We build inspection and laser machines in small series, and we fit our own drives, controls and heads.
We need a bare two-axis linear stage on a granite base, delivered on a workshop stand.

1. Volume is 40 a year. Aim for a works cost of 9,000 euros each, stand included.
2. Two level axes at right angles: a table axis, and a head axis above it. Each needs at least 370 mm of travel. The mounting points lie 200 mm apart along the travel for the table and 120 mm for the head.
3. Payload: 50 kg on the table axis, 20 kg on the head axis.
4. Work passes through a clear space at least 550 mm wide and 230 mm high above the base.
5. The base's guide surface is flat within 6 µm. Head travel is square to table travel within 10 µm over 300 mm, and can be reset after transport.
6. Each axis must take our 20 mm ball screw. Its BK15 and BF15 supports are 70 mm wide and 48 high, with the screw 28 above their seat. Feet: four M6 on 15 x 54 mm (fixed end), two M6 54 apart (floating end). The motor bracket, four M5 on 30 x 54, is centred 77 mm beyond the fixed support; behind it sits a 60 mm square servo.
7. Both axes move by hand on delivery, without air or power. Rooms are kept at 20 ± 2 °C. Greasing must not need dismantling.
8. It stays standing under a 500 N push at its top, at the middle or either end, and under 1,100 N from a fitter stepping on a base corner.
9. On its stand, the base top is 500 to 700 mm above the floor. It levels on floors 8 mm out and takes no more than 1.4 x 1.4 m.
10. At most 500 kg complete. Without the stand it passes a 1,100 mm door.
11. Four M16 studs on 746 x 762 mm tie it to our machine frame.
12. Include a loose flat work plate, 300 mm square, with four 60 mm openings on a 140 mm square and four M6 clearance holes on 230 x 130 mm.
13. Provide threaded points for covers, cable chains, switches and end stops, which we add.

---

**What the brief asks of the structure**

The payloads are small: 50 kg on four carriages is 123 N each. Stiffness, squareness and standing safely set the sizes. I allow about 1 µm of sag from each payload, so that the 6 µm surface keeps its worth.

Below, x runs along the table axis towards the rear, from the base's centre, and y along the head axis.

**Where the second axis goes**

| Layout | At the brief's limits | Verdict |
|---|---|---|
| Fixed bridge, moving table | table axis moves 50 kg | chosen |
| Moving bridge, fixed table | beam 54 + columns 20 + head 20 = 94 kg moves | nearly twice the mass to drive |
| Head on a 500 mm cantilever arm | 196 N x 500³ / (3 x 70,000 x 6.3e7) = 1.9 µm sag with the beam's section | four times the bridge's sag |

The beam is 920 x 106 x 208 mm. Between column centres 790 apart it sags 196 x 790³ / (48 x 70,000 x 6.3e7) = 0.5 µm under the head, counting only the 84 mm behind its channel.

The bridge is granite like the base. An aluminium beam would grow 18 µm/m more per kelvin, or 14 µm over 790 mm, and strain its columns.

**Base thickness**

The base is 900 x 940 x 120. The front and rear jacks are 705 apart in x. Taken as a strip 100 thick under the channel, it sags 491 x 705³ / (48 x 70,000 x 7.8e7) = 0.7 µm under the table load. A base 80 thick would sag 3.0 µm. The base is lapped resting on its three main pads, so its sag under its own weight is lapped out.

**Guides that leave room for the screws**

Air bearings need a supply, which the brief rules out. Bought profile rails with ball carriages need none, and they suit the price.

- Table: two size 25 rails, 700 long and 420 apart. The 19.9 kN rating is 160 times the load. The size comes from height: the carriage top is 40 above the stone. A 60 mm servo on a 28 mm centre stands 58 above the channel's floor. In a channel 20 deep it reaches 38, so it passes 2 below the table. A channel 10 deep would clear the screw supports only: a table plate as long as its carriages could meet the motor bracket by x = 297, at least 53 mm before the rail's end, which leaves 416 - 53 = 363 of the 370 mm. Size 20, only 30 high, would need a channel 10 deeper.
- Head: two size 20 rails, 620 long and 128 apart. The gap between the carriages is 128 - 44 = 84, for a support 70 wide. The channel is 22 deep, so supports reach 26 against a carriage top at 30.

A 60 mm servo on a 28 mm centre reaches 2 below the channel floor. Both floors therefore step down 3, from 28 behind the motor bracket's middle.

The rails lie on plain lapped stone without a shoulder. That saves a precision step in the granite; the rails are aligned by straightedge and indicator instead. Both axes are level, so weight moves neither, and no drive is supplied.

**Threads in stone**

Stainless inserts are bonded in with epoxy, 0.3 below the surface so that rails and stones bear on stone. Tightening torques keep the bond at about 5 MPa or less. An M12 at 35 N m pulls 35 / (0.2 x 0.012) = 14.6 kN, over π x 19.8 x 49 = 3,050 mm², which is 4.8 MPa. Slim M6 inserts, in 11 mm holes, leave 4 mm of stone at the 15 mm pitch of the fixed supports.

The head axis needs threads of its own for switches. At full travel its carriages reach 310 from the middle, so pairs of M4 inserts stand on the beam's top at 316 to each side, and one pair midway. The table's limit inserts lie as far beyond its carriages, at 356 against 350.

**A bridge that can be squared again**

Tight dowels at both faces of a joint would freeze the errors of bonding: 0.1 mm at one beam end is 0.1 / 768 = 130 µrad, and the brief allows 33. Each dowel therefore stands closely in a reamed 8.03 bush below and enters an 8.4 bush above. The 0.2 each way gives 520 µrad at the beam. Bolt friction then holds the setting.

Four M12 bolts clamp each column's foot with 58 kN. A push at the beam's end puts 540 N on the nearer column, 468 above the base, or 253 N m. The foot would start to open at 58.3 kN x 94 / 6 = 910 N m. Thick washers spread each bolt's pull to 83 MPa on the stone.

**Three jacks, and where the rear one stands**

Three points cannot rock. Two jacks stand at the front, at x = -305 and y = ±380, and one at the rear, at x = 400. About 400 kg rests on them, with its centre near x = 46.

- Step on a rear corner: 1,100 N x 0.435 m = 478 N m about the line between two jacks, against 3,920 N x 0.168 m = 659 N m. With the rear jack under the bridge, at x = 247, the stage would tip at about 900 N.
- Push: a jack 483 high with toes at radius 350 stands 175 / 483 = 0.36 of its load sideways, about 1,400 N for all three. Pushed at its top, the stage itself would tip on the jacks first, at 659 / 0.587 = 1,120 N. Twist from a push at the beam's end lowers this. Toes at 250 would leave an estimated 775 N in the worst direction; what the longer ones leave is still to be tested.

M24 screws go 15 down and 10 up. Coned pads in the base find the jack tips from 7 mm aside. Two spare pads allow for a five-jack stand later.

**Pieces, materials and processes at 40 a year**

| Piece | Material | Process |
|---|---|---|
| Base, two columns, beam, work plate | granite | diamond-milled and drilled, ground, lapped |
| Inserts M4 to M16, bushes, pads, washers, bolt plugs | stainless 303 | turned from bar |
| Jack legs | S235 plate, 8 mm | laser-cut, welded, painted |
| Jack posts | S235 tube | sawn, welded, painted |
| Jack nuts | S235 | turned, welded, painted |
| Jack screws | C45 | turned, cross-drilled, blackened |
| Rail stops | S235 flat bar, 40 x 15 | sawn, drilled, painted |
| Rails, carriages, nipples, dowels, bolts, lock nuts, post plugs | various | bought |

No piece needs a pattern or mould. The stones are plain blocks with flat-floored seats, and their datum faces are lapped after the bonding has cured.

**Assembly and service**

1. Weld and paint the jacks. Bond inserts, bushes and pads into the stones, cure, then lap.
2. Set the base on its jacks and level it. Screw down the master rail, then the second rail from it.
3. Fit the grease nipples to the carriages on the bench, since their angled heads cannot swing past the rail. Slide the carriages on.
4. Stand the columns on their dowels and bolt them lightly from below.
5. Fit the beam's rails with the beam on its back. Lower it onto its dowels and add its carriages, then the stops at all rail ends.
6. Put in the beam bolts loosely, square the head travel to the table travel, torque the twelve M12 bolts, drop in the plugs and lay on the work plate.

Nipples point outward and are greased in place. A suction cup lifts the plugs when the bridge must be squared again. No cables are fitted; inserts wait for chains, covers and switches, and the buyer's own end stops take the place of ours.

**Check against the brief**

| Need | Verdict |
|---|---|
| 1 Cost | not costed; plain stones without shoulders, bought guides and laser-cut jacks serve it, but prices and hours must be added up against the 9,000 euros before release |
| 2 Travel 370 | head met: 427; table open: 416 if the motor bracket is no taller than its servo and the nut is short enough, both to be checked with the buyer (below) |
| 3 Payloads | met: guides far above the load, sag estimated below 1 µm each |
| 4 Clear space | met, measured from the base's top: 660 x 262; the table's carriages take 40 of that height and leave 222 |
| 5 Flatness, squareness | to be tested with the bridge on: the base is lapped to 4.6 µm before the bridge's weight and the rails' growth bend it, which together may take 1.4 µm and must be worked out first; squareness is set by indicator |
| 6 Screws and servo | supports met: clear by 12 and 4; servo open: it clears the floor by 1 if the bracket reaches 28 behind its middle, to be asked of the buyer; for a shorter one the step must move forward |
| 7 By hand, greasing | moves by hand: met; the head nipples leave a 15 mm grease coupler about 0.6 mm, to be tested |
| 8 Push and step | step met by calculation, 1,500 N; push to be tested |
| 9 Stand | met: top at 600, +10 / -15 levelling, 1,360 x 1,358 mm |
| 10 Mass, door | met: 425 kg, 940 mm |
| 11 Frame studs | met: four 20 mm holes on 746 x 762 |
| 12 Work plate | met: 300 square, 50 thick, lapped; 60 mm openings on 140 x 140, 6.6 mm holes on 230 x 130 |
| 13 Threaded points | met on both axes; the head's switches have three pairs of M4 inserts on the beam's top |

Weak spots, open where a sum, a test or the buyer's answer is due:

- The servo passes only 2 below the table's seat, and the motor bracket does so only if it is no taller, to be checked with the buyer. A taller one needs a relief in the table plate's underside. On the head axis the servo stands 6 above the carriages, so the head plate must end short of servo and bracket.
- Table screw supports 488 apart leave 72 at full travel for their own halves and the nut, so the nut must be short; its length is to be asked of the buyer. The required 370 leaves 118.
- With jack legs reaching 250, a sideways push at the base's worst corner would be stood only to an estimated 570 N, too little under 400 kg of stone. The legs reach 350, for about 570 x 350 / 250 = 800 N, to be tested.
- Bellows inserts at the base's ends have as little as 4.5 mm of stone beside them, enough for light covers only.
- Steel rails grow about 5 µm more than the stone per kelvin over 700 mm. That is 10 µm at 18 or 22 °C; how far it bends base and beam must be worked out against need 5.
- Without stops, a carriage could be pushed off its rail, and a 20 kg head could fall with it. A steel bar 15 high therefore stands at each of the eight rail ends, passes at least 3 under the grease nipple and catches the carriage itself. Its two M5 screws clamp it with 7 kN, which holds about 1,000 N at a friction of 0.15. That is enough for a push by hand but not for a drive, so the buyer's own end stops must be on before an axis is driven.
- Granite insulates, so each rail must be earthed. No earthing point is in the model yet.

design.py (build123d, millimetres) builds the pieces and their assembly, and ends with product, the parts list, where each made piece names the folder of its shop programs. Its other words: bodies: what moves as one, the first standing still; joins: how the copies of a body hold; joints: a tree, each at 0 in the pose drawn; after: joints that move first; order: each copy with the way it comes from, and how far; show: about six seconds of the product at work; carries: the load of its use; yearly: how many are made in a year; spec: the ratings, loads, sizes and flows of such a product; tools: tool points with their payload. Part 1 of 2:

FILE: design.py
"""Fixed-bridge granite stage: base, two columns and a beam with four rails and eight carriages, sold without drives.

The machine's Y axis (table) runs along x, its X axis (head) along y.
"""
import math
from collections import namedtuple

from build123d import *


STONE = "granite"  # black, fine-grained: 3,000 kg/m3, 4.6 um/m a kelvin
STAINLESS = "stainless steel 303"
MILD_STEEL = "mild steel S235"
SCREW_STEEL = "steel C45"

EDGE = 2  # chamfer on the stones' outer edges
LIP = 1  # chamfer on the channels' lips and the large holes
LEAD_IN = 0.5  # chamfer on seats and turned ends
DRILL_POINT = 118

# Lapped faces, in micrometres at 20 C
FLATNESS_FACTOR = 2  # grade 00: flat within this x (1 + the diagonal in metres)
LAPPED_TRUE = 5  # parallel or square to each other, and the columns to one height

# Base
BASE_L, BASE_W, BASE_H = 900, 940, 120
BASE_Z = 480  # underside above the floor
CHANNEL_W = 106  # room for the buyer's ball screws, in base and beam
BASE_CHANNEL_DEPTH = 20  # a 60 square servo passes 2 below the table
TIE_HOLE_D, TIE_HOLE_GRID = 20, (746, 762)
HANDLING_X, HANDLING_Z = (-302, 373), 70
BELLOWS_SPAN, BELLOWS_PITCH, BELLOWS_CHANNEL_PITCH = 878, 200, 74
COVER_PITCH, COVER_SPAN = 274, 636
HOME_GRID = (24, 578)
LIMIT_SPAN, LIMIT_PITCH, LIMIT_Y = 712, 20, -155
CHAIN_X, CHAIN_GRID = -367, (72, 752)
BUFFER_PITCH, BASE_BUFFER_X = 24, 385
SUPPORT_SPAN, SUPPORT_PITCH = 54, 15  # feet of BK15 and BF15 ball screw supports: 6.6 holes for M6, centre height 28
BASE_FIXED_X, BASE_FLOATING_X = 235, -253
MOTOR_OFFSET, MOTOR_PITCH = 77, 30  # motor bracket beyond the fixed support
MOTOR_BAY_OFFSET, MOTOR_BAY_DEPTH, MOTOR_BAY_R = 105, 3, 12  # the floor steps down behind the bracket, 1 clear of a 60 square servo

# Columns
BRIDGE_X = 198  # front face of columns and beam
COLUMN_D, COLUMN_W, COLUMN_H = 98, 130, 262
COLUMN_SIDE_PITCH, COLUMN_SIDE_Z = 50, 195
COLUMN_FRONT_Y, COLUMN_FRONT_Z = 12, (18, 232)
FOOT_BOLT_GRID = (50, 80)
FOOT_DOWEL_SPAN = 40

# Beam
BEAM_D, BEAM_L, BEAM_H = 106, 920, 208
BEAM_CHANNEL_DEPTH = 22
BEAM_BOLT_X, BEAM_BOLT_Y, BEAM_BOLT_PITCH = 57, 384, 70  # x from the front face
BEAM_TOP_X, BEAM_TOP_Y, BEAM_TOP_PITCH = 56, 390, 54
BEAM_CHAIN_Y, BEAM_CHAIN_PITCH = -212, 21
BEAM_SWITCH_X, BEAM_SWITCH_PITCH = 22, 316  # 6 beyond the head's carriages at either end of travel, and midway
BEAM_END_GRID = (64, 168)
BEAM_COVER_PITCH, BEAM_COVER_SPAN = 256, 186
BEAM_BUFFER_Y = 345
BEAM_FIXED_Y, BEAM_FLOATING_Y = -272, 280

# Work plate
PLATE_W, PLATE_H = 300, 50
PLATE_AT = (-71, 35)
PLATE_HOLE_D, PLATE_HOLE_PITCH = 60, 140
PLATE_FIXING_D, PLATE_FIXING_GRID = 6.6, (230, 130)

# Bonded inserts
Insert = namedtuple("Insert", "thread pitch tap_drill d length thread_depth groove_w groove_depth lead_in", defaults=[LEAD_IN])
INSERTS = {
    "Insert M4": Insert(4, 0.7, 3.3, 9.8, 16, 11, 2, 0.6),
    "Insert M5": Insert(5, 0.8, 4.2, 11.8, 20, 14, 2, 0.8),
    "Insert M6": Insert(6, 1, 5, 12.8, 27, 17, 2, 0.8),
    "Slim insert M6": Insert(6, 1, 5, 10.8, 30, 17, 2, 0.5),  # leaves 4 of stone between a BK15's screws
    "Insert M12": Insert(12, 1.75, 10.2, 19.8, 50, 33, 3, 0.8),
    "Insert M16": Insert(16, 2, 14, 29.8, 60, 44, 3, 1.5, lead_in=1.5),
}
INSERT_GROOVES = 3
TAP_RUNOUT = 3  # pitches drilled below the thread
BOND_GAP = 0.1  # epoxy, a side
SUNK = 0.3  # inserts lie below the lapped face, so that rails bear on stone

# Stone joints
BOLT_HOLE_D, BOLT_BORE_D = 14, 22
FOOT_BORE_DEPTH, BEAM_BORE_DEPTH = 24, 35
FOOT_BOLT_L, BEAM_BOLT_L = 130, 200
WASHER_D, WASHER_BORE, WASHER_H = 21.5, 13, 5
PLUG_D, PLUG_H, PLUG_PLAY = 24.8, 6, 0.1
DOWEL_D, DOWEL_L, DOWEL_CHAMFER = 8, 30, 0.8  # ISO 2338 m6
BUSH_D, BUSH_L, BUSH_GROOVE_W, BUSH_GROOVE_DEPTH = 14.8, 20, 2, 0.6
BUSH_DEPTH = 16  # the bushes are blind, so that no epoxy gets into their bores
SLIP_BORE, SLIP_DEPTH, SLIP_PILOT = 8.03, 15.4, 7.8  # reamed, for the dowel in the lower stone
GUIDE_BORE, GUIDE_LEAD_IN = 8.4, 1.5  # in the upper stone, which keeps 0.2 each way for squaring the bridge
PAD_D, PAD_H, PAD_RECESS = 49.8, 14, 8
PAD_SOCKET_D, PAD_SOCKET_DEPTH, PAD_MOUTH_D = 25, 9, 36  # the cone finds a jack's tip from 7 aside
SPARE_PAD_Y = 260  # two more pads, for the steadying jacks of the buyer's five-jack stand
CapScrew = namedtuple("CapScrew", "d head_d key")  # ISO 4762
M5, M6, M12 = CapScrew(5, 8.5, 4), CapScrew(6, 10, 5), CapScrew(12, 18, 10)

# Profile rail guides, ISO 12090-1 sizes 25 and 20
Rail = namedtuple("Rail", "length w h waist foot neck holes hole_d bore_d bore_depth screw_l")
Carriage = namedtuple("Carriage", "w h gap block_l cap_l grid thread pitch thread_depth port_z screw_span")
# A nipple's head leans from its thread's axis, and is turned from upright toward the outer side, under the table or head plate
Nipple = namedtuple("Nipple", "across_flats hexagon_h lean turn neck_z neck_l")
Guide = namedtuple("Guide", "size rail carriage nipple ball_d balls")
BASE_GUIDE = Guide(
    25, Rail(length=700, w=23, h=22, waist=16.6, foot=6, neck=12.5, holes=12, hole_d=7, bore_d=11, bore_depth=9, screw_l=25),
    Carriage(w=48, h=40, gap=5.5, block_l=62, cap_l=9, grid=(35, 35), thread=6, pitch=1, thread_depth=8, port_z=31, screw_span=24),
    Nipple(across_flats=9, hexagon_h=8, lean=45, turn=90, neck_z=4.5, neck_l=5),
    ball_d=4, balls=32)
BEAM_GUIDE = Guide(
    20, Rail(length=620, w=20, h=17.5, waist=14.6, foot=4, neck=9.4, holes=10, hole_d=6, bore_d=9.5, bore_depth=8.5, screw_l=20),
    Carriage(w=44, h=30, gap=4.6, block_l=53, cap_l=8, grid=(36, 32), thread=5, pitch=0.8, thread_depth=6, port_z=23.5, screw_span=22),
    Nipple(across_flats=8, hexagon_h=9, lean=67.5, turn=97, neck_z=5.5, neck_l=12),  # a 15 coupler clears rail and head plate
    ball_d=3.5, balls=32)
RAIL_PITCH = 60
BASE_GAUGE, BEAM_GAUGE = 420, 128
STOP_L, STOP_W, STOP_H, STOP_HOLE_D, STOP_SCREW_L = 70, 40, 15, 6, 25  # bars at the rails' ends, which pass under the grease nipples
RAIL_CORNER = 2  # bevel that carries the upper ball track
BALL_INSET, BALL_DROP = 0.3, 1.7  # ball centres from the corners of the rail's head
BALL_PLAY, RETURN_R, RETAINER = 0.03, 3.75, 0.8
BLOCK_PLAY, SEAL_PLAY = 0.4, 0.15  # round the rail
BLOCK_RELIEF_W, BLOCK_RELIEF_DEPTH = 22, 0.4  # between the two seating strips
DATUM_H, DATUM_STEP = 7, 0.4  # ground reference edges on the block's sides
CAP_INSET, SEAL_T = 0.7, 2
CAP_SCREW_D, CAP_SCREW_L, CAP_SCREW_HEAD_D, CAP_SCREW_HEAD_H, CAP_SCREW_HOLE = 3, 16, 5.6, 2.4, 3.2  # ISO 7045 M3
CAP_SCREW_DEPTH = 8
PORT_D, PORT_DEPTH, PORT_PLUG_L = 6, 6, 6  # M6 grease port
NIPPLE_THREAD_L, NIPPLE_HEAD_D, NIPPLE_BORE = 7.5, 6.5, 2.5  # DIN 71412 head; the long thread reaches through the end seal
NIPPLE_HEAD = [(3, 0), (2.45, 1.4), (2.45, 2.8), (NIPPLE_HEAD_D / 2, 3.8), (NIPPLE_HEAD_D / 2, 4.9), (1.6, 7.5), (0, 7.5)]
BASE_CARRIAGES = {"Y near front": -263, "Y near rear": 158, "Y far front": -290, "Y far rear": 220}
BEAM_CARRIAGES = {"X lower near": -20, "X lower far": 125, "X upper near": -55, "X upper far": 115}
TABLE_SPAN, HEAD_SPAN = 200, 120  # between carriages under the buyer's table and head
TABLE_KG, HEAD_KG = 50, 20  # design payloads
SHOVE_N = 500  # a person's full push against the bridge, at its middle or either end
STEP_N = 1100  # a fitter of 80 kg who steps onto a rear corner of the base

# The workshop's levelling jacks, on which the stage stands; their screws go 15 down and 10 up
JACK_X, JACK_Y, JACK_TURNS = 305, 380, (62, -62, 90)
REAR_JACK_X = 400  # well behind the bridge, so that the front pair bears half the weight
POST_D, POST_WALL, POST_Z, POST_L = 48.3, 4, 125, 255
POST_PLUG_HEAD, POST_PLUG_DEPTH, POST_PLUG_WALL = 5, 17, 1.6
POST_PLUG_RIBS, POST_PLUG_RIB_PITCH, POST_PLUG_RIB_H, POST_PLUG_RIB_T = 4, 3.7, 1.2, 0.9
LEG_ROOT_Z, LEG_ANKLE = (135, 250), (270, 80)
LEG_T, LEG_TOE_R, LEG_TOE_H = 8, (260, 350), 30
JACK_THREAD, JACK_PITCH = 24, 3
JACK_NUT_D, JACK_NUT_H, JACK_SPIGOT_D, JACK_SPIGOT_L = 48, 20, 39.8, 15
JACK_SHANK_L, JACK_RELIEF_D, JACK_RELIEF_L = 90, 19.6, 8
JACK_HEAD_D, JACK_HEAD_H, JACK_TIP_D, JACK_TIP_H, TOMMY_D = 38, 36, 24, 12, 12
LOCK_NUT_AF, LOCK_NUT_H = 36, 12  # ISO 4035 M24

BASE_TOP = BASE_Z + BASE_H
COLUMN_X, COLUMN_Y = BRIDGE_X + COLUMN_D / 2, (BEAM_L - COLUMN_W) / 2
BEAM_Z = BASE_TOP + COLUMN_H
SIDES = (-1, 1)
UP, DOWN, FRONT, REAR, NEAR, FAR = (0, 0, 1), (0, 0, -1), (-1, 0, 0), (1, 0, 0), (0, -1, 0), (0, 1, 0)
STANDING, HANGING = (Align.CENTER, Align.CENTER, Align.MIN), (Align.CENTER, Align.CENTER, Align.MAX)


def grid(pitch_u, pitch_v, count_u=2, count_v=2, at=(0, 0)):
    """A centred rectangular pattern of points."""
    return [(at[0] + (i - (count_u - 1) / 2) * pitch_u, at[1] + (j - (count_v - 1) / 2) * pitch_v)
            for j in range(count_v) for i in range(count_u)]


def point_length(d):
    """Length of a twist drill's point."""
    return d / 2 / math.tan(math.radians(DRILL_POINT / 2))


# Seats for inserts, bushes, plugs and pads: diameter and depth by piece, then each stone's patterns in its own coordinates
SEAT_SIZES = {name: (size.d + 2 * BOND_GAP, size.length + SUNK) for name, size in INSERTS.items()} | {
    "Slip bush": (BUSH_D + 2 * BOND_GAP, BUSH_L + SUNK),
    "Guide bush": (BUSH_D + 2 * BOND_GAP, BUSH_L + SUNK),
    "Bolt plug": (PLUG_D + 2 * PLUG_PLAY, PLUG_H + SUNK),
    "Support pad": (PAD_D + 2 * BOND_GAP, PAD_RECESS),
}
Seats = namedtuple("Seats", "piece facing points")
JACKS = [(-JACK_X, -JACK_Y), (-JACK_X, JACK_Y), (REAR_JACK_X, 0)]
SPARE_PADS = [(JACK_X, side * SPARE_PAD_Y) for side in SIDES]
FOOT_BOLTS = [p for side in SIDES for p in grid(*FOOT_BOLT_GRID, at=(COLUMN_X, side * COLUMN_Y))]
FOOT_DOWELS = [p for side in SIDES for p in grid(0, FOOT_DOWEL_SPAN, 1, at=(COLUMN_X, side * COLUMN_Y))]
BEAM_BOLTS = [p for side in SIDES for p in grid(0, BEAM_BOLT_PITCH, 1, at=(BEAM_BOLT_X, side * BEAM_BOLT_Y))]
BEAM_DOWELS = [(BEAM_BOLT_X, side * BEAM_BOLT_Y) for side in SIDES]
BASE_RAIL_SCREWS = grid(RAIL_PITCH, BASE_GAUGE, BASE_GUIDE.rail.holes)
BEAM_RAIL_SCREWS = grid(RAIL_PITCH, BEAM_GAUGE, BEAM_GUIDE.rail.holes)
COLUMN_HEAD = (BEAM_BOLT_X - COLUMN_D / 2, COLUMN_Y - BEAM_BOLT_Y)


def level(z, points):
    return [(x, y, z) for x, y in points]


def upright(y, points):
    return [(x, y, z) for x, z in points]


def beam_face(x, points):
    return [(x, y, BEAM_H / 2 + z) for y, z in points]


CHANNEL_FLOOR = BASE_H - BASE_CHANNEL_DEPTH
BASE_BAY_X, BEAM_BAY_Y = BASE_FIXED_X + MOTOR_BAY_OFFSET, BEAM_FIXED_Y - MOTOR_BAY_OFFSET
HANDLING_SEATS = [Seats("Insert M16", (0, side, 0), [(x, side * BASE_W / 2, HANDLING_Z) for x in HANDLING_X]) for side in SIDES]
BASE_SEATS = [
    Seats("Insert M6", UP, level(BASE_H, BASE_RAIL_SCREWS)),
    Seats("Insert M6", UP, level(BASE_H, grid(BELLOWS_SPAN, BELLOWS_PITCH, 2, 4))),
    Seats("Insert M6", UP, level(BASE_H, grid(*CHAIN_GRID, at=(CHAIN_X, 0)))),
    Seats("Insert M5", UP, level(BASE_H, grid(*HOME_GRID))),
    *[Seats("Insert M5", UP, level(BASE_H, grid(BUFFER_PITCH, BASE_GAUGE, at=(side * BASE_BUFFER_X, 0)))) for side in SIDES],
    Seats("Insert M4", UP, level(BASE_H, grid(COVER_PITCH, COVER_SPAN, 4))),
    Seats("Insert M4", UP, level(BASE_H, grid(LIMIT_SPAN, LIMIT_PITCH, at=(0, LIMIT_Y)))),
    Seats("Insert M4", UP, level(CHANNEL_FLOOR, grid(0, BELLOWS_CHANNEL_PITCH, 1, at=(-BELLOWS_SPAN / 2, 0)))),
    Seats("Insert M4", UP, level(CHANNEL_FLOOR - MOTOR_BAY_DEPTH, grid(0, BELLOWS_CHANNEL_PITCH, 1, at=(BELLOWS_SPAN / 2, 0)))),
    Seats("Slim insert M6", UP, level(CHANNEL_FLOOR, grid(0, SUPPORT_SPAN, 1, at=(BASE_FLOATING_X, 0)))),
    Seats("Slim insert M6", UP, level(CHANNEL_FLOOR, grid(SUPPORT_PITCH, SUPPORT_SPAN, at=(BASE_FIXED_X, 0)))),
    Seats("Insert M5", UP, level(CHANNEL_FLOOR, grid(MOTOR_PITCH, SUPPORT_SPAN, at=(BASE_FIXED_X + MOTOR_OFFSET, 0)))),
    *HANDLING_SEATS,
    Seats("Slip bush", UP, level(BASE_H, FOOT_DOWELS)),
    Seats("Support pad", DOWN, level(0, JACKS + SPARE_PADS)),
]
NEAR_COLUMN_SEATS = [
    Seats("Insert M12", DOWN, level(0, grid(*FOOT_BOLT_GRID))),
    Seats("Guide bush", DOWN, level(0, grid(0, FOOT_DOWEL_SPAN, 1))),
    Seats("Insert M12", UP, level(COLUMN_H, grid(0, BEAM_BOLT_PITCH, 1, at=COLUMN_HEAD))),
    Seats("Slip bush", UP, level(COLUMN_H, [COLUMN_HEAD])),
    Seats("Insert M6", NEAR, upright(-COLUMN_W / 2, grid(COLUMN_SIDE_PITCH, COLUMN_SIDE_PITCH, at=(0, COLUMN_SIDE_Z)))),
    Seats("Insert M4", FRONT, [(-COLUMN_D / 2, COLUMN_FRONT_Y, z) for z in COLUMN_FRONT_Z]),
]
FAR_COLUMN_SEATS = [Seats(piece, FAR if facing == NEAR else facing, [(x, -y, z) for x, y, z in points])
                    for piece, facing, points in NEAR_COLUMN_SEATS]
BEAM_SEATS = [
    Seats("Insert M5", FRONT, beam_face(0, BEAM_RAIL_SCREWS)),
    *[Seats("Insert M5", FRONT, beam_face(0, grid(BUFFER_PITCH, BEAM_GAUGE, at=(side * BEAM_BUFFER_Y, 0)))) for side in SIDES],
    Seats("Insert M4", FRONT, beam_face(0, grid(BEAM_COVER_PITCH, BEAM_COVER_SPAN, 4))),
    Seats("Slim insert M6", FRONT, beam_face(BEAM_CHANNEL_DEPTH, grid(SUPPORT_PITCH, SUPPORT_SPAN, at=(BEAM_FIXED_Y, 0)))),
    Seats("Slim insert M6", FRONT, beam_face(BEAM_CHANNEL_DEPTH, grid(0, SUPPORT_SPAN, 1, at=(BEAM_FLOATING_Y, 0)))),
    Seats("Insert M5", FRONT, beam_face(BEAM_CHANNEL_DEPTH, grid(MOTOR_PITCH, SUPPORT_SPAN, at=(BEAM_FIXED_Y - MOTOR_OFFSET, 0)))),
    *[Seats("Insert M6", UP, level(BEAM_H, grid(BEAM_TOP_PITCH, BEAM_TOP_PITCH, at=(BEAM_TOP_X, side * BEAM_TOP_Y)))) for side in SIDES],
    Seats("Insert M4", UP, level(BEAM_H, grid(BEAM_CHAIN_PITCH, 0, 2, 1, at=(BEAM_TOP_X, BEAM_CHAIN_Y)))),
    Seats("Insert M4", UP, level(BEAM_H, grid(LIMIT_PITCH, BEAM_SWITCH_PITCH, 2, 3, at=(BEAM_SWITCH_X, 0)))),
    *[Seats("Insert M6", (0, side, 0), upright(side * BEAM_L / 2, grid(*BEAM_END_GRID, at=(BEAM_D / 2, BEAM_H / 2)))) for side in SIDES],
    Seats("Guide bush", DOWN, level(0, BEAM_DOWELS)),
    Seats("Bolt plug", UP, level(BEAM_H, BEAM_BOLTS)),
]


# ---------------------------------------------------------------- stones

def bore_seats(patterns):
    """Blind, flat-bottomed seats with a lead-in in the stone being built."""
    for piece, facing, points in patterns:
        with Locations(*[Plane(p, z_dir=facing) for p in points]):
            add(seat_shape(*SEAT_SIZES[piece]), mode=Mode.SUBTRACT)


def seat_shape(d, depth, lead_in=LEAD_IN):
    with BuildPart() as seat:
        with BuildSketch(Plane.XZ):
            Polygon((0, 0), (0, -depth), (d / 2, -depth), (d / 2, -lead_in), (d / 2 + lead_in, 0), align=None)
        revolve(axis=Axis.Z)
    return seat.part


def sink_motor_bay(floor_end, length):
    """Lowers the end of a channel in the stone being built; floor_end lies on the floor at that end, with x along the channel."""
    with BuildSketch(floor_end) as bay:
        RectangleRounded(2 * length, CHANNEL_W, MOTOR_BAY_R)
    extrude(bay.sketch, amount=-MOTOR_BAY_DEPTH, mode=Mode.SUBTRACT)


def channel_outline(depth):
    """Section of a screw channel with chamfered lips, below the face at v = 0."""
    half = [(CHANNEL_W / 2, -depth), (CHANNEL_W / 2, -LIP), (CHANNEL_W / 2 + LIP, 0)]
    return half + [(-u, v) for u, v in reversed(half)]


def make_base():
    """Origin: the middle of the underside."""
    with BuildPart() as base:
        with BuildSketch() as plan:
            Rectangle(BASE_L, BASE_W)
            chamfer(plan.vertices(), EDGE)
        extrude(amount=BASE_H)
        chamfer(base.edges().filter_by(Plane.XY), EDGE)
        with BuildSketch(Plane((0, 0, BASE_H), x_dir=FAR, z_dir=REAR)):
            Polygon(*channel_outline(BASE_CHANNEL_DEPTH), align=None)
        extrude(amount=BASE_L / 2, both=True, mode=Mode.SUBTRACT)
        sink_motor_bay(Plane((BASE_L / 2, 0, CHANNEL_FLOOR), x_dir=REAR, z_dir=UP), BASE_L / 2 - BASE_BAY_X)
        with Locations(*level(BASE_H, grid(*TIE_HOLE_GRID))):
            CounterSinkHole(TIE_HOLE_D / 2, TIE_HOLE_D / 2 + LIP, counter_sink_angle=90)
        with Locations(*[Plane(p, z_dir=DOWN) for p in level(0, FOOT_BOLTS)]):  # column bolts
            Hole(BOLT_HOLE_D / 2)
            add(seat_shape(BOLT_BORE_D, FOOT_BORE_DEPTH), mode=Mode.SUBTRACT)
        bore_seats(BASE_SEATS)
    return base.part


def make_near_column():
    """Origin: the middle of the foot."""
    with BuildPart() as column:
        with BuildSketch(Plane.YZ) as face:
            Rectangle(COLUMN_W, COLUMN_H, align=(Align.CENTER, Align.MIN))
            chamfer(face.vertices(), EDGE)
        extrude(amount=COLUMN_D / 2, both=True)
        chamfer(column.edges().filter_by(Plane.YZ), EDGE)
        bore_seats(NEAR_COLUMN_SEATS)
    return column.part


def make_far_column():
    with BuildPart() as column:
        add(make_near_column())
        mirror(about=Plane.XZ, mode=Mode.REPLACE)
    return column.part


def make_beam():
    """Origin: the middle of the rail face's lower edge."""
    with BuildPart() as beam:
        with BuildSketch(Plane.YZ) as face:
            Rectangle(BEAM_L, BEAM_H, align=(Align.CENTER, Align.MIN))
            chamfer(face.vertices(), EDGE)
        extrude(amount=BEAM_D)
        chamfer(beam.edges().filter_by(Plane.YZ), EDGE)
        with BuildSketch(Plane((0, 0, BEAM_H / 2), x_dir=UP, z_dir=NEAR)):
            Polygon(*channel_outline(BEAM_CHANNEL_DEPTH), align=None)
        extrude(amount=BEAM_L / 2, both=True, mode=Mode.SUBTRACT)
        sink_motor_bay(Plane((BEAM_CHANNEL_DEPTH, -BEAM_L / 2, BEAM_H / 2), x_dir=FAR, z_dir=FRONT), BEAM_L / 2 + BEAM_BAY_Y)
        with Locations(*level(BEAM_H, BEAM_BOLTS)):
            CounterBoreHole(BOLT_HOLE_D / 2, BOLT_BORE_D / 2, BEAM_BORE_DEPTH)
        bore_seats(BEAM_SEATS)
    return beam.part


def make_work_plate():
    with BuildPart() as plate:
        with BuildSketch() as plan:
            Rectangle(PLATE_W, PLATE_W)
            chamfer(plan.vertices(), EDGE)
        extrude(amount=PLATE_H)
        chamfer(plate.edges().filter_by(Plane.XY), EDGE)
        with GridLocations(PLATE_HOLE_PITCH, PLATE_HOLE_PITCH, 2, 2):
            Hole(PLATE_HOLE_D / 2)
        chamfer(plate.edges().filter_by(GeomType.CIRCLE), LIP)
        with Locations(*level(PLATE_H, grid(*PLATE_FIXING_GRID))):
            CounterSinkHole(PLATE_FIXING_D / 2, PLATE_FIXING_D / 2 + LEAD_IN, counter_sink_angle=90)
    return plate.part


# ---------------------------------------------------------------- bonded and turned pieces; origin: the outer face

def bond_grooves(d, length, width, depth, count):
    """Sections of the evenly spaced grooves that key a piece into its epoxy."""
    with BuildSketch(Plane.XZ) as grooves:
        with Locations((d / 2, -length / 2)):
            with GridLocations(0, length / (count + 1), 1, count):
                Rectangle(2 * depth, width)
    return grooves.sketch


def threaded_insert(size):
    drilled = size.thread_depth + TAP_RUNOUT * size.pitch
    with BuildPart() as insert:
        Cylinder(size.d / 2, size.length, align=HANGING)
        chamfer(insert.edges().filter_by(GeomType.CIRCLE), LEAD_IN)
        revolve(bond_grooves(size.d, size.length, size.groove_w, size.groove_depth, INSERT_GROOVES).faces(), Axis.Z, mode=Mode.SUBTRACT)
        with BuildSketch(Plane.XZ):  # blind tapped hole
            Polygon((0, 0), (0, -drilled - point_length(size.tap_drill)), (size.tap_drill / 2, -drilled),
                    (size.tap_drill / 2, -size.thread_depth), (size.thread / 2, -size.thread_depth),
                    (size.thread / 2, -size.lead_in), (size.thread / 2 + size.lead_in, 0), align=None)
        revolve(axis=Axis.Z, mode=Mode.SUBTRACT)
    return insert.part


def make_insert_m4():
    return threaded_insert(INSERTS["Insert M4"])


def make_insert_m5():
    return threaded_insert(INSERTS["Insert M5"])


def make_insert_m6():
    return threaded_insert(INSERTS["Insert M6"])


def make_slim_insert_m6():
    return threaded_insert(INSERTS["Slim insert M6"])


def make_insert_m12():
    return threaded_insert(INSERTS["Insert M12"])


def make_insert_m16():
    return threaded_insert(INSERTS["Insert M16"])


def bush_blank():
    with BuildPart() as bush:
        Cylinder(BUSH_D / 2, BUSH_L, align=HANGING)
        chamfer(bush.edges().filter_by(GeomType.CIRCLE), LEAD_IN)
        revolve(bond_grooves(BUSH_D, BUSH_L, BUSH_GROOVE_W, BUSH_GROOVE_DEPTH, INSERT_GROOVES).faces(), Axis.Z, mode=Mode.SUBTRACT)
    return bush.part


def make_slip_bush():
    with BuildPart() as bush:
        add(bush_blank())
        Hole(SLIP_PILOT / 2, BUSH_DEPTH)
        add(seat_shape(SLIP_BORE, SLIP_DEPTH), mode=Mode.SUBTRACT)
    return bush.part


def make_guide_bush():
    with BuildPart() as bush:
        add(bush_blank())
        add(seat_shape(GUIDE_BORE, BUSH_DEPTH, GUIDE_LEAD_IN), mode=Mode.SUBTRACT)
    return bush.part


def make_thick_washer():
    with BuildPart() as washer:
        Cylinder(WASHER_D / 2, WASHER_H, align=HANGING)
        Hole(WASHER_BORE / 2)
        chamfer(washer.edges().filter_by(GeomType.CIRCLE), LEAD_IN)
    return washer.part


def make_bolt_plug():
    with BuildPart() as plug:
        Cylinder(PLUG_D / 2, PLUG_H, align=HANGING)
        chamfer(plug.edges().filter_by(GeomType.CIRCLE), LEAD_IN)
    return plug.part


def make_support_pad():
    with BuildPart() as pad:
        Cylinder(PAD_D / 2, PAD_H, align=HANGING)
        chamfer(pad.edges().filter_by(GeomType.CIRCLE), LEAD_IN)
        add(seat_shape(PAD_SOCKET_D, PAD_SOCKET_DEPTH, (PAD_MOUTH_D - PAD_SOCKET_D) / 2), mode=Mode.SUBTRACT)  # takes the jack screw's tip
    return pad.part


# ---------------------------------------------------------------- rail stops

def make_rail_stop():
    """Origin: the middle of its seat."""
    with BuildPart() as stop:
        Box(STOP_L, STOP_W, STOP_H, align=STANDING)
        chamfer(stop.edges(), LEAD_IN)
        with GridLocations(BUFFER_PITCH, 0, 2, 1):
            Hole(STOP_HOLE_D / 2)
    return stop.part


# ---------------------------------------------------------------- jacks

def make_jack_post():
    with BuildPart() as post:
        with BuildSketch():
            Circle(POST_D / 2)
            Circle(POST_D / 2 - POST_WALL, mode=Mode.SUBTRACT)
        extrude(amount=POST_L)
    return post.part


LEG_OUTLINE = [(LEG_TOE_R[0], 0), (LEG_TOE_R[1], 0), (LEG_TOE_R[1], LEG_TOE_H), LEG_ANKLE, (POST_D / 2, LEG_ROOT_Z[1]), (POST_D / 2, LEG_ROOT_Z[0])]


def make_jack_leg():
    """Lies flat: x is the distance from the post's axis, y the height above the floor."""
    with BuildPart() as leg:
        with BuildSketch():
            Polygon(*LEG_OUTLINE, align=None)
        extrude(amount=LEG_T / 2, both=True)
    return leg.part


def make_jack_nut():
    """Origin: the shoulder that sits on the post."""
    with BuildPart() as nut:
        Cylinder(JACK_NUT_D / 2, JACK_NUT_H, align=STANDING)
        Cylinder(JACK_SPIGOT_D / 2, JACK_SPIGOT_L, align=HANGING)
        Hole(JACK_THREAD / 2)
        chamfer(nut.edges().filter_by(GeomType.CIRCLE).group_by(Axis.Z)[1].sort_by(SortBy.RADIUS)[-1], EDGE)  # groove for the weld
        rims = nut.edges().filter_by(GeomType.CIRCLE).group_by(Axis.Z)
        chamfer([*rims[0], *rims[-1]], LIP)
    return nut.part


def make_jack_screw():
    """Origin: the underside of the head."""
    with BuildPart() as screw:
        Cylinder(JACK_THREAD / 2, JACK_SHANK_L, align=HANGING)
        chamfer(screw.edges().sort_by(Axis.Z)[0], EDGE)
        with BuildSketch():  # thread relief
            Circle(JACK_THREAD / 2)
            Circle(JACK_RELIEF_D / 2, mode=Mode.SUBTRACT)
        extrude(amount=-JACK_RELIEF_L, mode=Mode.SUBTRACT)
        Cylinder(JACK_HEAD_D / 2, JACK_HEAD_H, align=STANDING)
        chamfer(screw.edges().filter_by(GeomType.CIRCLE).group_by(SortBy.RADIUS)[-1], LIP)
        with Locations((0, 0, JACK_HEAD_H)):
            Cylinder(JACK_TIP_D / 2, JACK_TIP_H, align=STANDING)
        chamfer(screw.edges().sort_by(Axis.Z)[-1], LIP)
        with Locations(Plane((0, 0, JACK_HEAD_H / 2), z_dir=REAR)):  # for a tommy bar
            Hole(TOMMY_D / 2)
    return screw.part


# ---------------------------------------------------------------- bought guides; x along the rail, z = 0 on its seat

def ball_tracks(guide):
    """(y, z) of the four loaded rows, which bear at 45 degrees on the rail's head."""
    rail = guide.rail
    head_z = rail.neck + (rail.w - rail.waist) / 2
    return [(side * (rail.w / 2 - BALL_INSET), z) for side in SIDES for z in (rail.h - BALL_INSET, head_z - BALL_DROP)]


def circuit_centres(guide):
    return [(y + math.copysign(RETURN_R, y), z) for y, z in ball_tracks(guide)]


def rail_section(rail, play=0):
    w, n = rail.w / 2, rail.waist / 2
    half = [(w, 0), (w, rail.foot), (n, rail.foot + w - n), (n, rail.neck), (w, rail.neck + w - n),
            (w, rail.h - RAIL_CORNER), (w - RAIL_CORNER, rail.h)]
    with BuildSketch(Plane.YZ) as section:
        Polygon(*half, *[(-y, z) for y, z in reversed(half)], align=None)
        if play:
            offset(amount=play, kind=Kind.INTERSECTION)
    return section.sketch


def make_rail(guide):
    size = guide.rail
    with BuildPart() as rail:
        extrude(rail_section(size), amount=size.length / 2, both=True)
        chamfer(rail.edges().filter_by(Plane.YZ), LEAD_IN)
        with BuildSketch(Plane.YZ):
            with Locations(*ball_tracks(guide)):
                Circle(guide.ball_d / 2 + BALL_PLAY)
        extrude(amount=size.length / 2, both=True, mode=Mode.SUBTRACT)
        with Locations(*level(size.h, grid(RAIL_PITCH, 0, size.holes, 1))):
            CounterBoreHole(size.hole_d / 2, size.bore_d / 2, size.bore_depth)
    return rail.part


def make_carriage_block(guide):
    size = guide.carriage
    with BuildPart() as block:
        with Locations((0, 0, size.h)):
            Box(size.block_l, size.w - 2 * DATUM_STEP, size.h - size.gap, align=HANGING)
            Box(size.block_l, size.w, DATUM_H, align=HANGING)
            chamfer(block.edges().filter_by(Axis.X).group_by(Axis.Z)[-1], LIP)
            Box(size.block_l, BLOCK_RELIEF_W, BLOCK_RELIEF_DEPTH, align=HANGING, mode=Mode.SUBTRACT)
            with GridLocations(*size.grid, 2, 2):
                Hole(size.thread / 2, size.thread_depth)
        extrude(rail_section(guide.rail, BLOCK_PLAY), amount=size.block_l, both=True, mode=Mode.SUBTRACT)
        with BuildSketch(Plane.YZ):  # loaded tracks and return bores
            with Locations(*circuit_centres(guide)):
                with GridLocations(2 * RETURN_R, 0, 2, 1):
                    Circle(guide.ball_d / 2 + BALL_PLAY)
        extrude(amount=size.block_l, both=True, mode=Mode.SUBTRACT)
        with Locations(*[Plane(p, z_dir=REAR) for p in level(size.port_z, grid(size.block_l, size.screw_span))]):
            Hole(CAP_SCREW_D / 2, CAP_SCREW_DEPTH)
    return block.part


def end_plate(guide, thickness, play):
    """The outline and screw holes that return cap and end seal share, from x = 0 outward."""
    size = guide.carriage
    with BuildPart() as plate:
        with BuildSketch(Plane.YZ) as outline:
            with Locations((0, size.gap)):
                Rectangle(size.w - 2 * CAP_INSET, size.h - size.gap - CAP_INSET, align=(Align.CENTER, Align.MIN))
            chamfer(outline.vertices().group_by(Axis.Y)[-1], EDGE)
            with Locations(*grid(size.screw_span, 0, 2, 1, at=(0, size.port_z))):
                Circle(CAP_SCREW_HOLE / 2, mode=Mode.SUBTRACT)
        extrude(amount=thickness)
        extrude(rail_section(guide.rail, play), amount=thickness, both=True, mode=Mode.SUBTRACT)
    return plate.part


def make_return_cap(guide):
    size = guide.carriage
    with BuildPart() as cap:
        add(end_plate(guide, size.cap_l, BLOCK_PLAY))
        with Locations(*[(0, y, z) for y, z in circuit_centres(guide)]):  # the balls' U-turns
            Torus(RETURN_R, guide.ball_d / 2 + SEAL_PLAY, mode=Mode.SUBTRACT)
        with Locations(Plane((size.cap_l, 0, size.port_z), z_dir=REAR)):
            Hole(PORT_D / 2, PORT_DEPTH)
        with Locations((size.cap_l - PORT_DEPTH + NIPPLE_BORE / 4, 0, size.port_z)):  # grease way to the rail
            Cylinder(NIPPLE_BORE / 2, size.port_z, align=HANGING, mode=Mode.SUBTRACT)
    return cap.part


def make_end_seal(guide):
    with BuildPart() as seal:
        add(end_plate(guide, SEAL_T, SEAL_PLAY))
        with Locations(Plane((0, 0, guide.carriage.port_z), z_dir=REAR)):
            Hole(PORT_D / 2 + SEAL_PLAY)
    return seal.part


def make_ball_circuit(guide):
    """One closed row of balls in its retainer band, about its own centre"""
    with BuildSketch() as path:
        SlotCenterToCenter(guide.carriage.block_l, 2 * RETURN_R)
    with BuildPart() as circuit:
        with BuildSketch():
            SlotCenterToCenter(guide.carriage.block_l, 2 * RETURN_R + RETAINER)
            SlotCenterToCenter(guide.carriage.block_l, 2 * RETURN_R - RETAINER, mode=Mode.SUBTRACT)
        extrude(amount=RETAINER / 2, both=True)
        with Locations(*[path.wire().position_at(k / guide.balls) for k in range(guide.balls)]):
            Sphere(guide.ball_d / 2, rotation=(0, 0, 90))
    return circuit.part


def make_grease_nipple(guide):
    """The hexagon stands on z = 0, and the head leans toward +x."""
    size = guide.nipple
    head = Plane((0, 0, size.neck_z)).rotated((0, size.lean, 0))
    with BuildPart() as nipple:
        Cylinder(PORT_D / 2, NIPPLE_THREAD_L, align=HANGING)
        chamfer(nipple.edges().sort_by(Axis.Z)[0], LEAD_IN)
        Hole(NIPPLE_BORE / 2)
        with BuildSketch():
            RegularPolygon(size.across_flats / 2, 6, major_radius=False, rotation=30)
        extrude(amount=size.hexagon_h)
        with BuildSketch(Plane(head.origin, x_dir=head.x_dir, z_dir=NEAR)):
            Polygon((0, 0), NIPPLE_HEAD[0], *[(r, size.neck_l + z) for r, z in NIPPLE_HEAD], align=None)
        revolve(axis=Axis(head.origin, head.z_dir))
    return nipple.part


# ---------------------------------------------------------------- standard parts

def make_cap_screw(size, length):
    with BuildPart() as screw:
        Cylinder(size.head_d / 2, size.d, align=STANDING)
        Cylinder(size.d / 2, length, align=HANGING)
        rims = screw.edges().filter_by(GeomType.CIRCLE).sort_by(Axis.Z)
        chamfer([rims[0], rims[-1]], LEAD_IN)
        with BuildSketch(Plane.XY.offset(size.d)):
            RegularPolygon(size.key / 2, 6, major_radius=False)
        extrude(amount=-size.d / 2, mode=Mode.SUBTRACT)
    return screw.part


def make_seal_screw():
    with BuildPart() as screw:
        Cylinder(CAP_SCREW_HEAD_D / 2, CAP_SCREW_HEAD_H, align=STANDING)
        fillet(screw.edges().sort_by(Axis.Z)[-1], CAP_SCREW_HEAD_H / 2)
        Cylinder(CAP_SCREW_D / 2, CAP_SCREW_L, align=HANGING)
        with BuildSketch(Plane.XY.offset(CAP_SCREW_HEAD_H)):  # cross recess
            Rectangle(CAP_SCREW_D, CAP_SCREW_D / 5)
            Rectangle(CAP_SCREW_D / 5, CAP_SCREW_D)
        extrude(amount=-CAP_SCREW_D / 2, mode=Mode.SUBTRACT)
    return screw.part


def make_port_plug():
    with BuildPart() as plug:
        Cylinder(PORT_D / 2, PORT_PLUG_L, align=HANGING)
        with BuildSketch():
            RegularPolygon(PORT_D / 4, 6, major_radius=False)
        extrude(amount=-PORT_PLUG_L / 2, mode=Mode.SUBTRACT)
    return plug.part


def make_dowel():
    with BuildPart() as dowel:
        Cylinder(DOWEL_D / 2, DOWEL_L, align=STANDING)
        chamfer(dowel.edges().filter_by(GeomType.CIRCLE), DOWEL_CHAMFER)
    return dowel.part


def make_post_plug():
    """Ribbed pipe plug, with its ribs as they sit in the bore. Origin: the pipe's end."""
    bore_r = POST_D / 2 - POST_WALL
    with BuildPart() as plug:
        Cylinder(POST_D / 2, POST_PLUG_HEAD, align=HANGING)
        fillet(plug.edges().sort_by(Axis.Z)[0], EDGE)
        Cylinder(bore_r - POST_PLUG_RIB_H, POST_PLUG_DEPTH, align=STANDING)
        with Locations(*[(0, 0, (k + 1) * POST_PLUG_RIB_PITCH) for k in range(POST_PLUG_RIBS)]):
            Cylinder(bore_r, POST_PLUG_RIB_T)
        Cylinder(bore_r - POST_PLUG_RIB_H - POST_PLUG_WALL, POST_PLUG_DEPTH, align=STANDING, mode=Mode.SUBTRACT)
    return plug.part


def make_lock_nut():
    with BuildPart() as nut:
        with BuildSketch():
            RegularPolygon(LOCK_NUT_AF / 2, 6, major_radius=False)
            Circle(JACK_THREAD / 2, mode=Mode.SUBTRACT)
        extrude(amount=LOCK_NUT_H)
    return nut.part


# ---------------------------------------------------------------- places

BASE_AT, BEAM_AT = Pos(0, 0, BASE_Z), Pos(BRIDGE_X, 0, BEAM_Z)
NEAR_COLUMN_AT, FAR_COLUMN_AT = [Pos(COLUMN_X, side * COLUMN_Y, BASE_TOP) for side in SIDES]
STONES = {"Base-1": (BASE_AT, BASE_SEATS), "Near column-1": (NEAR_COLUMN_AT, NEAR_COLUMN_SEATS),
          "Far column-1": (FAR_COLUMN_AT, FAR_COLUMN_SEATS), "Beam-1": (BEAM_AT, BEAM_SEATS)}
Seated = namedtuple("Seated", "name stone facing place")


def seated(piece):
    """Every copy of a piece that is let into a stone, on the floor of its seat."""
    proud = PAD_H - PAD_RECESS if piece == "Support pad" else -SUNK
    found = [(stone, seats.facing, at * Plane(p, z_dir=seats.facing).offset(proud).location)
             for stone, (at, patterns) in STONES.items() for seats in patterns if seats.piece == piece for p in seats.points]
    return [Seated(f"{piece}-{k}", *copy) for k, copy in enumerate(found, 1)]


BASE_RAILS = [Plane((0, side * BASE_GAUGE / 2, BASE_TOP), x_dir=REAR, z_dir=UP) for side in SIDES]
BEAM_RAILS = [Plane((BRIDGE_X, 0, BEAM_Z + (BEAM_H + side * BEAM_GAUGE) / 2), x_dir=FAR, z_dir=FRONT) for side in SIDES]

# end: the rail's end that a carriage is nearer to; outer: the rail's side away from the channel. Its grease nipple points between the two.
Slide = namedtuple("Slide", "name guide rail at end outer")
BASE_SLIDES = [Slide(name, BASE_GUIDE, BASE_RAILS[k // 2], at, SIDES[k % 2], SIDES[k // 2]) for k, (name, at) in enumerate(BASE_CARRIAGES.items())]
BEAM_SLIDES = [Slide(name, BEAM_GUIDE, BEAM_RAILS[k // 2], at, SIDES[k % 2], -SIDES[k // 2]) for k, (name, at) in enumerate(BEAM_CARRIAGES.items())]
SLIDES = BASE_SLIDES + BEAM_SLIDES


def half_length(guide):
    """From a carriage's middle to the face of its seal."""
    return guide.carriage.block_l / 2 + guide.carriage.cap_l + SEAL_T


def on_carriages(slides, part):
    """Places of one kind of part on each of these carriages."""
    places = []
    for slide in slides:
        size, face, ends = slide.guide.carriage, half_length(slide.guide), (Rot(0, 0, 0), Rot(0, 0, 180))
        port = Plane((face, 0, size.port_z), x_dir=UP, z_dir=REAR).location
        local = {
            "block": [Location()],
            "caps": [end * Pos(size.block_l / 2, 0, 0) for end in ends],
            "seals": [end * Pos(face - SEAL_T, 0, 0) for end in ends],
            "balls": [Pos(0, y, z) for y, z in circuit_centres(slide.guide)],
            "screws": [end * Pos(0, side * size.screw_span / 2, 0) * port for end in ends for side in SIDES],
            "nipple": [port * Rot(0, 0, -slide.end * slide.outer * slide.guide.nipple.turn)],
            "plug": [ends[1] * port],
        }[part]
        places += [slide.rail.location * Pos(slide.at, 0, 0) * ends[slide.end < 0] * place for place in local]
    return places


JACK_PLACES = [Location((x, y, 0), (0, 0, turn)) for (x, y), turn in zip(JACKS, JACK_TURNS)]
JACK_NUT_Z = POST_Z + POST_L
JACK_SCREW_Z = BASE_Z + PAD_RECESS - PAD_H + PAD_SOCKET_DEPTH - JACK_TIP_H - JACK_HEAD_H
FOOT_BOLT_PLACES = [BASE_AT * Plane(p, z_dir=DOWN).location for p in level(FOOT_BORE_DEPTH - WASHER_H, FOOT_BOLTS)]
BEAM_BOLT_PLACES = [BEAM_AT * Pos(p) for p in level(BEAM_H - BEAM_BORE_DEPTH + WASHER_H, BEAM_BOLTS)]
DOWEL_PLACES = [at * Pos(p) for at, points in ((BASE_AT * Pos(0, 0, BASE_H), FOOT_DOWELS), (BEAM_AT, BEAM_DOWELS))
                for p in level(-BUSH_DEPTH - SUNK, points)]  # on the slip bush's floor
RAIL_STOP_PLACES = [rail.location * Pos(side * (guide.rail.length + STOP_L) / 2, 0, 0)
                    for rails, guide in ((BASE_RAILS, BASE_GUIDE), (BEAM_RAILS, BEAM_GUIDE)) for rail in rails for side in SIDES]
STOP_SCREW_PLACES = [place * Pos(p) for place in RAIL_STOP_PLACES for p in level(STOP_H, grid(BUFFER_PITCH, 0, 2, 1))]


def rail_screws(rails, size):
    return [rail.location * Pos(p) for rail in rails for p in level(size.h - size.bore_depth, grid(RAIL_PITCH, 0, size.holes, 1))]

if __name__ == "__main__":
    insert_m4, insert_m5, insert_m6 = make_insert_m4(), make_insert_m5(), make_insert_m6()
    slim_insert_m6, insert_m12, insert_m16 = make_slim_insert_m6(), make_insert_m12(), make_insert_m16()
    slip_bush, guide_bush, dowel = make_slip_bush(), make_guide_bush(), make_dowel()
    washer, bolt_plug, pad = make_thick_washer(), make_bolt_plug(), make_support_pad()
    column_bolt, beam_bolt = make_cap_screw(M12, FOOT_BOLT_L), make_cap_screw(M12, BEAM_BOLT_L)
    screw_m6, screw_m5 = make_cap_screw(M6, BASE_GUIDE.rail.screw_l), make_cap_screw(M5, BEAM_GUIDE.rail.screw_l)
    rail_25, rail_20 = make_rail(BASE_GUIDE), make_rail(BEAM_GUIDE)
    rail_stop, stop_screw = make_rail_stop(), make_cap_screw(M5, STOP_SCREW_L)
    block_25, block_20 = make_carriage_block(BASE_GUIDE), make_carriage_block(BEAM_GUIDE)
    cap_25, cap_20 = make_return_cap(BASE_GUIDE), make_return_cap(BEAM_GUIDE)
    seal_25, seal_20 = make_end_seal(BASE_GUIDE), make_end_seal(BEAM_GUIDE)
    balls_25, balls_20 = make_ball_circuit(BASE_GUIDE), make_ball_circuit(BEAM_GUIDE)
    nipple_25, nipple_20 = make_grease_nipple(BASE_GUIDE), make_grease_nipple(BEAM_GUIDE)
    seal_screw, port_plug, post_plug = make_seal_screw(), make_port_plug(), make_post_plug()
    post, leg, jack_nut, jack_screw, lock_nut = make_jack_post(), make_jack_leg(), make_jack_nut(), make_jack_screw(), make_lock_nut()

    assembly = Compound(children=[
        BASE_AT * make_base(),  # Base-1
        NEAR_COLUMN_AT * make_near_column(),  # Near column-1
        FAR_COLUMN_AT * make_far_column(),  # Far column-1
        BEAM_AT * make_beam(),  # Beam-1
        Location((*PLATE_AT, BASE_TOP)) * make_work_plate(),  # Work plate-1
        *[copy.place * insert_m4 for copy in seated("Insert M4")],  # Insert M4
        *[copy.place * insert_m5 for copy in seated("Insert M5")],  # Insert M5
        *[copy.place * insert_m6 for copy in seated("Insert M6")],  # Insert M6
        *[copy.place * slim_insert_m6 for copy in seated("Slim insert M6")],  # Slim insert M6
        *[copy.place * insert_m12 for copy in seated("Insert M12")],  # Insert M12
        *[copy.place * insert_m16 for copy in seated("Insert M16")],  # Insert M16
        *[copy.place * slip_bush for copy in seated("Slip bush")],  # Slip bush
        *[copy.place * guide_bush for copy in seated("Guide bush")],  # Guide bush
        *[copy.place * pad for copy in seated("Support pad")],  # Support pad
        *[copy.place * bolt_plug for copy in seated("Bolt plug")],  # Bolt plug
        *[place * dowel for place in DOWEL_PLACES],  # Dowel
        *[place * washer for place in FOOT_BOLT_PLACES + BEAM_BOLT_PLACES],  # Thick washer
        *[place * column_bolt for place in FOOT_BOLT_PLACES],  # Column bolt
        *[place * beam_bolt for place in BEAM_BOLT_PLACES],  # Beam bolt
        *[rail.location * rail_25 for rail in BASE_RAILS],  # Base rail
        *[rail.location * rail_20 for rail in BEAM_RAILS],  # Beam rail
        *[place * screw_m6 for place in rail_screws(BASE_RAILS, BASE_GUIDE.rail)],  # Base rail screw
        *[place * screw_m5 for place in rail_screws(BEAM_RAILS, BEAM_GUIDE.rail)],  # Beam rail screw
        *[place * rail_stop for place in RAIL_STOP_PLACES],  # Rail stop
        *[place * stop_screw for place in STOP_SCREW_PLACES],  # Stop screw
        *[place * block_25 for place in on_carriages(BASE_SLIDES, "block")],  # Y carriage block
        *[place * cap_25 for place in on_carriages(BASE_SLIDES, "caps")],  # Y return cap
        *[place * seal_25 for place in on_carriages(BASE_SLIDES, "seals")],  # Y end seal
        *[place * balls_25 for place in on_carriages(BASE_SLIDES, "balls")],  # Y ball circuit
        *[place * seal_screw for place in on_carriages(BASE_SLIDES, "screws")],  # Y seal screw
        *[place * port_plug for place in on_carriages(BASE_SLIDES, "plug")],  # Y port plug
        *[place * nipple_25 for place in on_carriages(BASE_SLIDES, "nipple")],  # Y grease nipple
        *[place * block_20 for place in on_carriages(BEAM_SLIDES, "block")],  # X carriage block
        *[place * cap_20 for place in on_carriages(BEAM_SLIDES, "caps")],  # X return cap
        *[place * seal_20 for place in on_carriages(BEAM_SLIDES, "seals")],  # X end seal
        *[place * balls_20 for place in on_carriages(BEAM_SLIDES, "balls")],  # X ball circuit
        *[place * seal_screw for place in on_carriages(BEAM_SLIDES, "screws")],  # X seal screw
        *[place * port_plug for place in on_carriages(BEAM_SLIDES, "plug")],  # X port plug
        *[place * nipple_20 for place in on_carriages(BEAM_SLIDES, "nipple")],  # X grease nipple
        *[place * Pos(0, 0, POST_Z) * post for place in JACK_PLACES],  # Jack post
        *[place * Pos(0, 0, POST_Z) * post_plug for place in JACK_PLACES],  # Post plug
        *[place * turn * Rot(90, 0, 0) * leg for place in JACK_PLACES for turn in PolarLocations(0, 3)],  # Jack leg
        *[place * Pos(0, 0, JACK_NUT_Z) * jack_nut for place in JACK_PLACES],  # Jack nut
        *[place * Pos(0, 0, JACK_NUT_Z + JACK_NUT_H) * lock_nut for place in JACK_PLACES],  # Lock nut
        *[place * Pos(0, 0, JACK_SCREW_Z) * jack_screw for place in JACK_PLACES],  # Jack screw
    ])


# ---------------------------------------------------------------- product

def copies(piece, count, batch=0):
    """Names of a piece's copies, in batches of count."""
    return [f"{piece}-{batch * count + k + 1}" for k in range(count)]


def made(piece, material, finish):
    return {piece: {"folder": piece.lower().replace(" ", "_"), "material": material, "finish": finish}}


def thread(d, pitch, start, end, male=False):
    return {"male": male, "d": d, "pitch": pitch, "from": start, "to": end}


def guide_pieces(axis, rail_name, guide, rating, rail_grams, block_grams):
    """The parts of one bought guide: a rail with two carriages."""
    size = guide.carriage
    unit = {"bought": f"profile rail and two ball carriages, size {guide.size}, {guide.rail.length} long, {rating} kN"}
    tapped = [thread(size.thread, size.pitch, [x, y, size.h], [x, y, size.h - size.thread_depth]) for x, y in grid(*size.grid)]
    tapped += [thread(CAP_SCREW_D, 0.5, [x, y, size.port_z], [x - math.copysign(CAP_SCREW_DEPTH, x), y, size.port_z])
               for x, y in grid(size.block_l, size.screw_span)]
    port = thread(PORT_D, 1, [size.cap_l, 0, size.port_z], [size.cap_l - PORT_DEPTH, 0, size.port_z])
    return {
        rail_name: unit | {"material": "bearing steel", "finish": "ground steel", "grams": rail_grams},
        f"{axis} carriage block": unit | {"material": "bearing steel", "finish": "ground steel", "grams": block_grams, "threads": tapped},
        f"{axis} return cap": unit | {"material": "acetal (POM)", "finish": "black plastic", "threads": [port]},
        f"{axis} end seal": unit | {"material": "rubber NBR", "finish": "black rubber"},
        f"{axis} ball circuit": unit | {"material": "bearing steel", "finish": "chrome"},
        f"{axis} seal screw": unit | {"material": "zinc steel", "finish": "zinc steel",
                                      "threads": [thread(CAP_SCREW_D, 0.5, [0, 0, 0], [0, 0, -CAP_SCREW_L], male=True)]},
        f"{axis} port plug": unit | {"material": "zinc steel", "finish": "zinc steel",
                                     "threads": [thread(PORT_D, 1, [0, 0, 0], [0, 0, -PORT_PLUG_L], male=True)]},
    }


def grease_nipple(form, grams):
    return {"bought": f"grease nipple M6 for ball carriages, long thread, {form}", "material": "zinc steel", "finish": "zinc steel", "grams": grams,
            "threads": [thread(PORT_D, 1, [0, 0, -NIPPLE_THREAD_L], [0, 0, 0], male=True)]}


CARRIAGE_PARTS = {"carriage block": 1, "return cap": 2, "end seal": 2, "ball circuit": 4, "seal screw": 4, "port plug": 1}


def parts_of(slide, kinds):
    """Names of these parts of one carriage."""
    return [name for kind, count in kinds.items() for name in copies(f"{slide.name[0]} {kind}", count, SLIDES.index(slide) % 4)]


def partner(slide):
    """The other carriage on the same rail."""
    return SLIDES[SLIDES.index(slide) - slide.end]


def rail_end(guide):
    """Where a carriage's middle stands when its seal is flush with the rail's end."""
    return guide.rail.length / 2 - half_length(guide)


def outer_limit(slide):
    return slide.end * rail_end(slide.guide) - slide.at


def inner_limit(slide):
    """Where its seal screws meet those of its partner, which stands at the other end."""
    return -slide.end * (rail_end(slide.guide) - 2 * (half_length(slide.guide) + CAP_SCREW_HEAD_H)) - slide.at


def carriage_top(slide):
    return list(slide.rail.from_local_coords((slide.at, 0, slide.guide.carriage.h)))


def stage_at(table, head):
    """All carriages as under a table and a head; -1 and 1 are the ends of each axis."""
    return {slide.name: share * (rail_end(slide.guide) - span / 2) + slide.end * span / 2 - slide.at
            for slides, span, share in ((BASE_SLIDES, TABLE_SPAN, table), (BEAM_SLIDES, HEAD_SPAN, head)) for slide in slides}


def put(names, way, travel):
    return {"put": names, "from": list(way), "travel": travel}


BONDED = [copy for piece in SEAT_SIZES if piece != "Bolt plug" for copy in seated(piece)]


def stone_steps(stone, travel, on_bench=()):
    """Bond a stone's inserts, bushes and pads by template, each face turned up in turn. Once cured and lapped, it is lowered into place dry."""
    group = stone[:-2].lower() + " with inserts"
    faces = {way: [c.name for c in BONDED if (c.stone, c.facing) == (stone, way)] for way in (DOWN, UP, FRONT, NEAR, FAR)}
    return [{"group": group, "steps": [{"put": [stone]}, *[put(names, way, 70) for way, names in faces.items() if names], *on_bench]},
            put(["@" + group], UP, travel)]


def jack_steps(k):
    legs = [put([name], Vector(REAR).rotate(Axis.Z, JACK_TURNS[k] + 120 * i), 40) for i, name in enumerate(copies("Jack leg", 3, k))]
    return [{"group": f"jack {k + 1}", "steps": [
        {"put": copies("Jack post", 1, k)}, *legs, put(copies("Jack nut", 1, k), UP, 40),
        put(copies("Post plug", 1, k), DOWN, 30), put(copies("Lock nut", 1, k), UP, 30), put(copies("Jack screw", 1, k), UP, 70)]},
        put([f"@jack {k + 1}"], UP, 50)]


def rail_steps(rail_name, guide, way):
    """The master rail is screwed down against a granite straightedge, the second to an indicator that runs on the first."""
    return [step for k in range(2)
            for step in (put(copies(rail_name, 1, k), way, 40), put(copies(f"{rail_name} screw", guide.rail.holes, k), way, 45))]


def carriage_steps(slides):
    """Each carriage takes its nipple on the bench, as the angled head can't swing past the rail, and goes on from its own end of the rail."""
    steps = []
    for slide in slides:
        outward, group = slide.rail.x_dir * slide.end, f"{slide.name} carriage"
        steps += [{"group": group, "steps": [{"put": parts_of(slide, CARRIAGE_PARTS)}, put(parts_of(slide, {"grease nipple": 1}), outward, 20)]},
                  put(["@" + group], outward, abs(outer_limit(slide)) + 250)]
    return steps


DARK_GRANITE, RED_PAINT = "#363b44 granite", "#9c3a34 paint"

product = {
    "name": "Fixed-bridge granite linear stage",
    "yearly": 40,
    "pieces": {
        **made("Base", STONE, DARK_GRANITE),
        **made("Near column", STONE, DARK_GRANITE),
        **made("Far column", STONE, DARK_GRANITE),
        **made("Beam", STONE, DARK_GRANITE),
        **made("Work plate", STONE, "#5c646e granite"),
        **{piece: made(piece, STAINLESS, "stainless steel")[piece] for piece in [*SEAT_SIZES, "Thick washer"]},
        **made("Jack post", MILD_STEEL, RED_PAINT),
        **made("Jack leg", MILD_STEEL, RED_PAINT),
        **made("Rail stop", MILD_STEEL, RED_PAINT),
        "Jack nut": {"folder": "jack_nut", "material": MILD_STEEL, "finish": RED_PAINT,
                     "threads": [thread(JACK_THREAD, JACK_PITCH, [0, 0, JACK_NUT_H], [0, 0, -JACK_SPIGOT_L])]},
        "Jack screw": {"folder": "jack_screw", "material": SCREW_STEEL, "finish": "blackened steel",
                       "threads": [thread(JACK_THREAD, JACK_PITCH, [0, 0, -JACK_RELIEF_L], [0, 0, -JACK_SHANK_L], male=True)]},
        "Post plug": {"bought": f"ribbed tube end plug for pipe {POST_D} x 3.2-5", "material": "polyethylene", "finish": "black plastic", "grams": 12},
        "Lock nut": {"bought": f"ISO4035 M{JACK_THREAD}"},
        "Dowel": {"bought": f"ISO2338 {DOWEL_D}x{DOWEL_L}"},
        "Column bolt": {"bought": f"ISO4762 M12x{FOOT_BOLT_L}"},
        "Beam bolt": {"bought": f"ISO4762 M12x{BEAM_BOLT_L}"},
        "Base rail screw": {"bought": f"ISO4762 M6x{BASE_GUIDE.rail.screw_l}", "finish": "blackened steel"},
        "Beam rail screw": {"bought": f"ISO4762 M5x{BEAM_GUIDE.rail.screw_l}", "finish": "blackened steel"},
        "Stop screw": {"bought": f"ISO4762 M5x{STOP_SCREW_L}", "finish": "blackened steel"},
        **guide_pieces("Y", "Base rail", BASE_GUIDE, rating=19.9, rail_grams=2250, block_grams=450),
        **guide_pieces("X", "Beam rail", BEAM_GUIDE, rating=12.3, rail_grams=1370, block_grams=260),
        "Y grease nipple": grease_nipple("45 degrees", 6.1),
        "X grease nipple": grease_nipple("67.5 degrees, long neck", 8),
    },
    "bodies": {"frame": ["Base-1"], **{s.name: parts_of(s, CARRIAGE_PARTS | {"grease nipple": 1}) for s in SLIDES}},
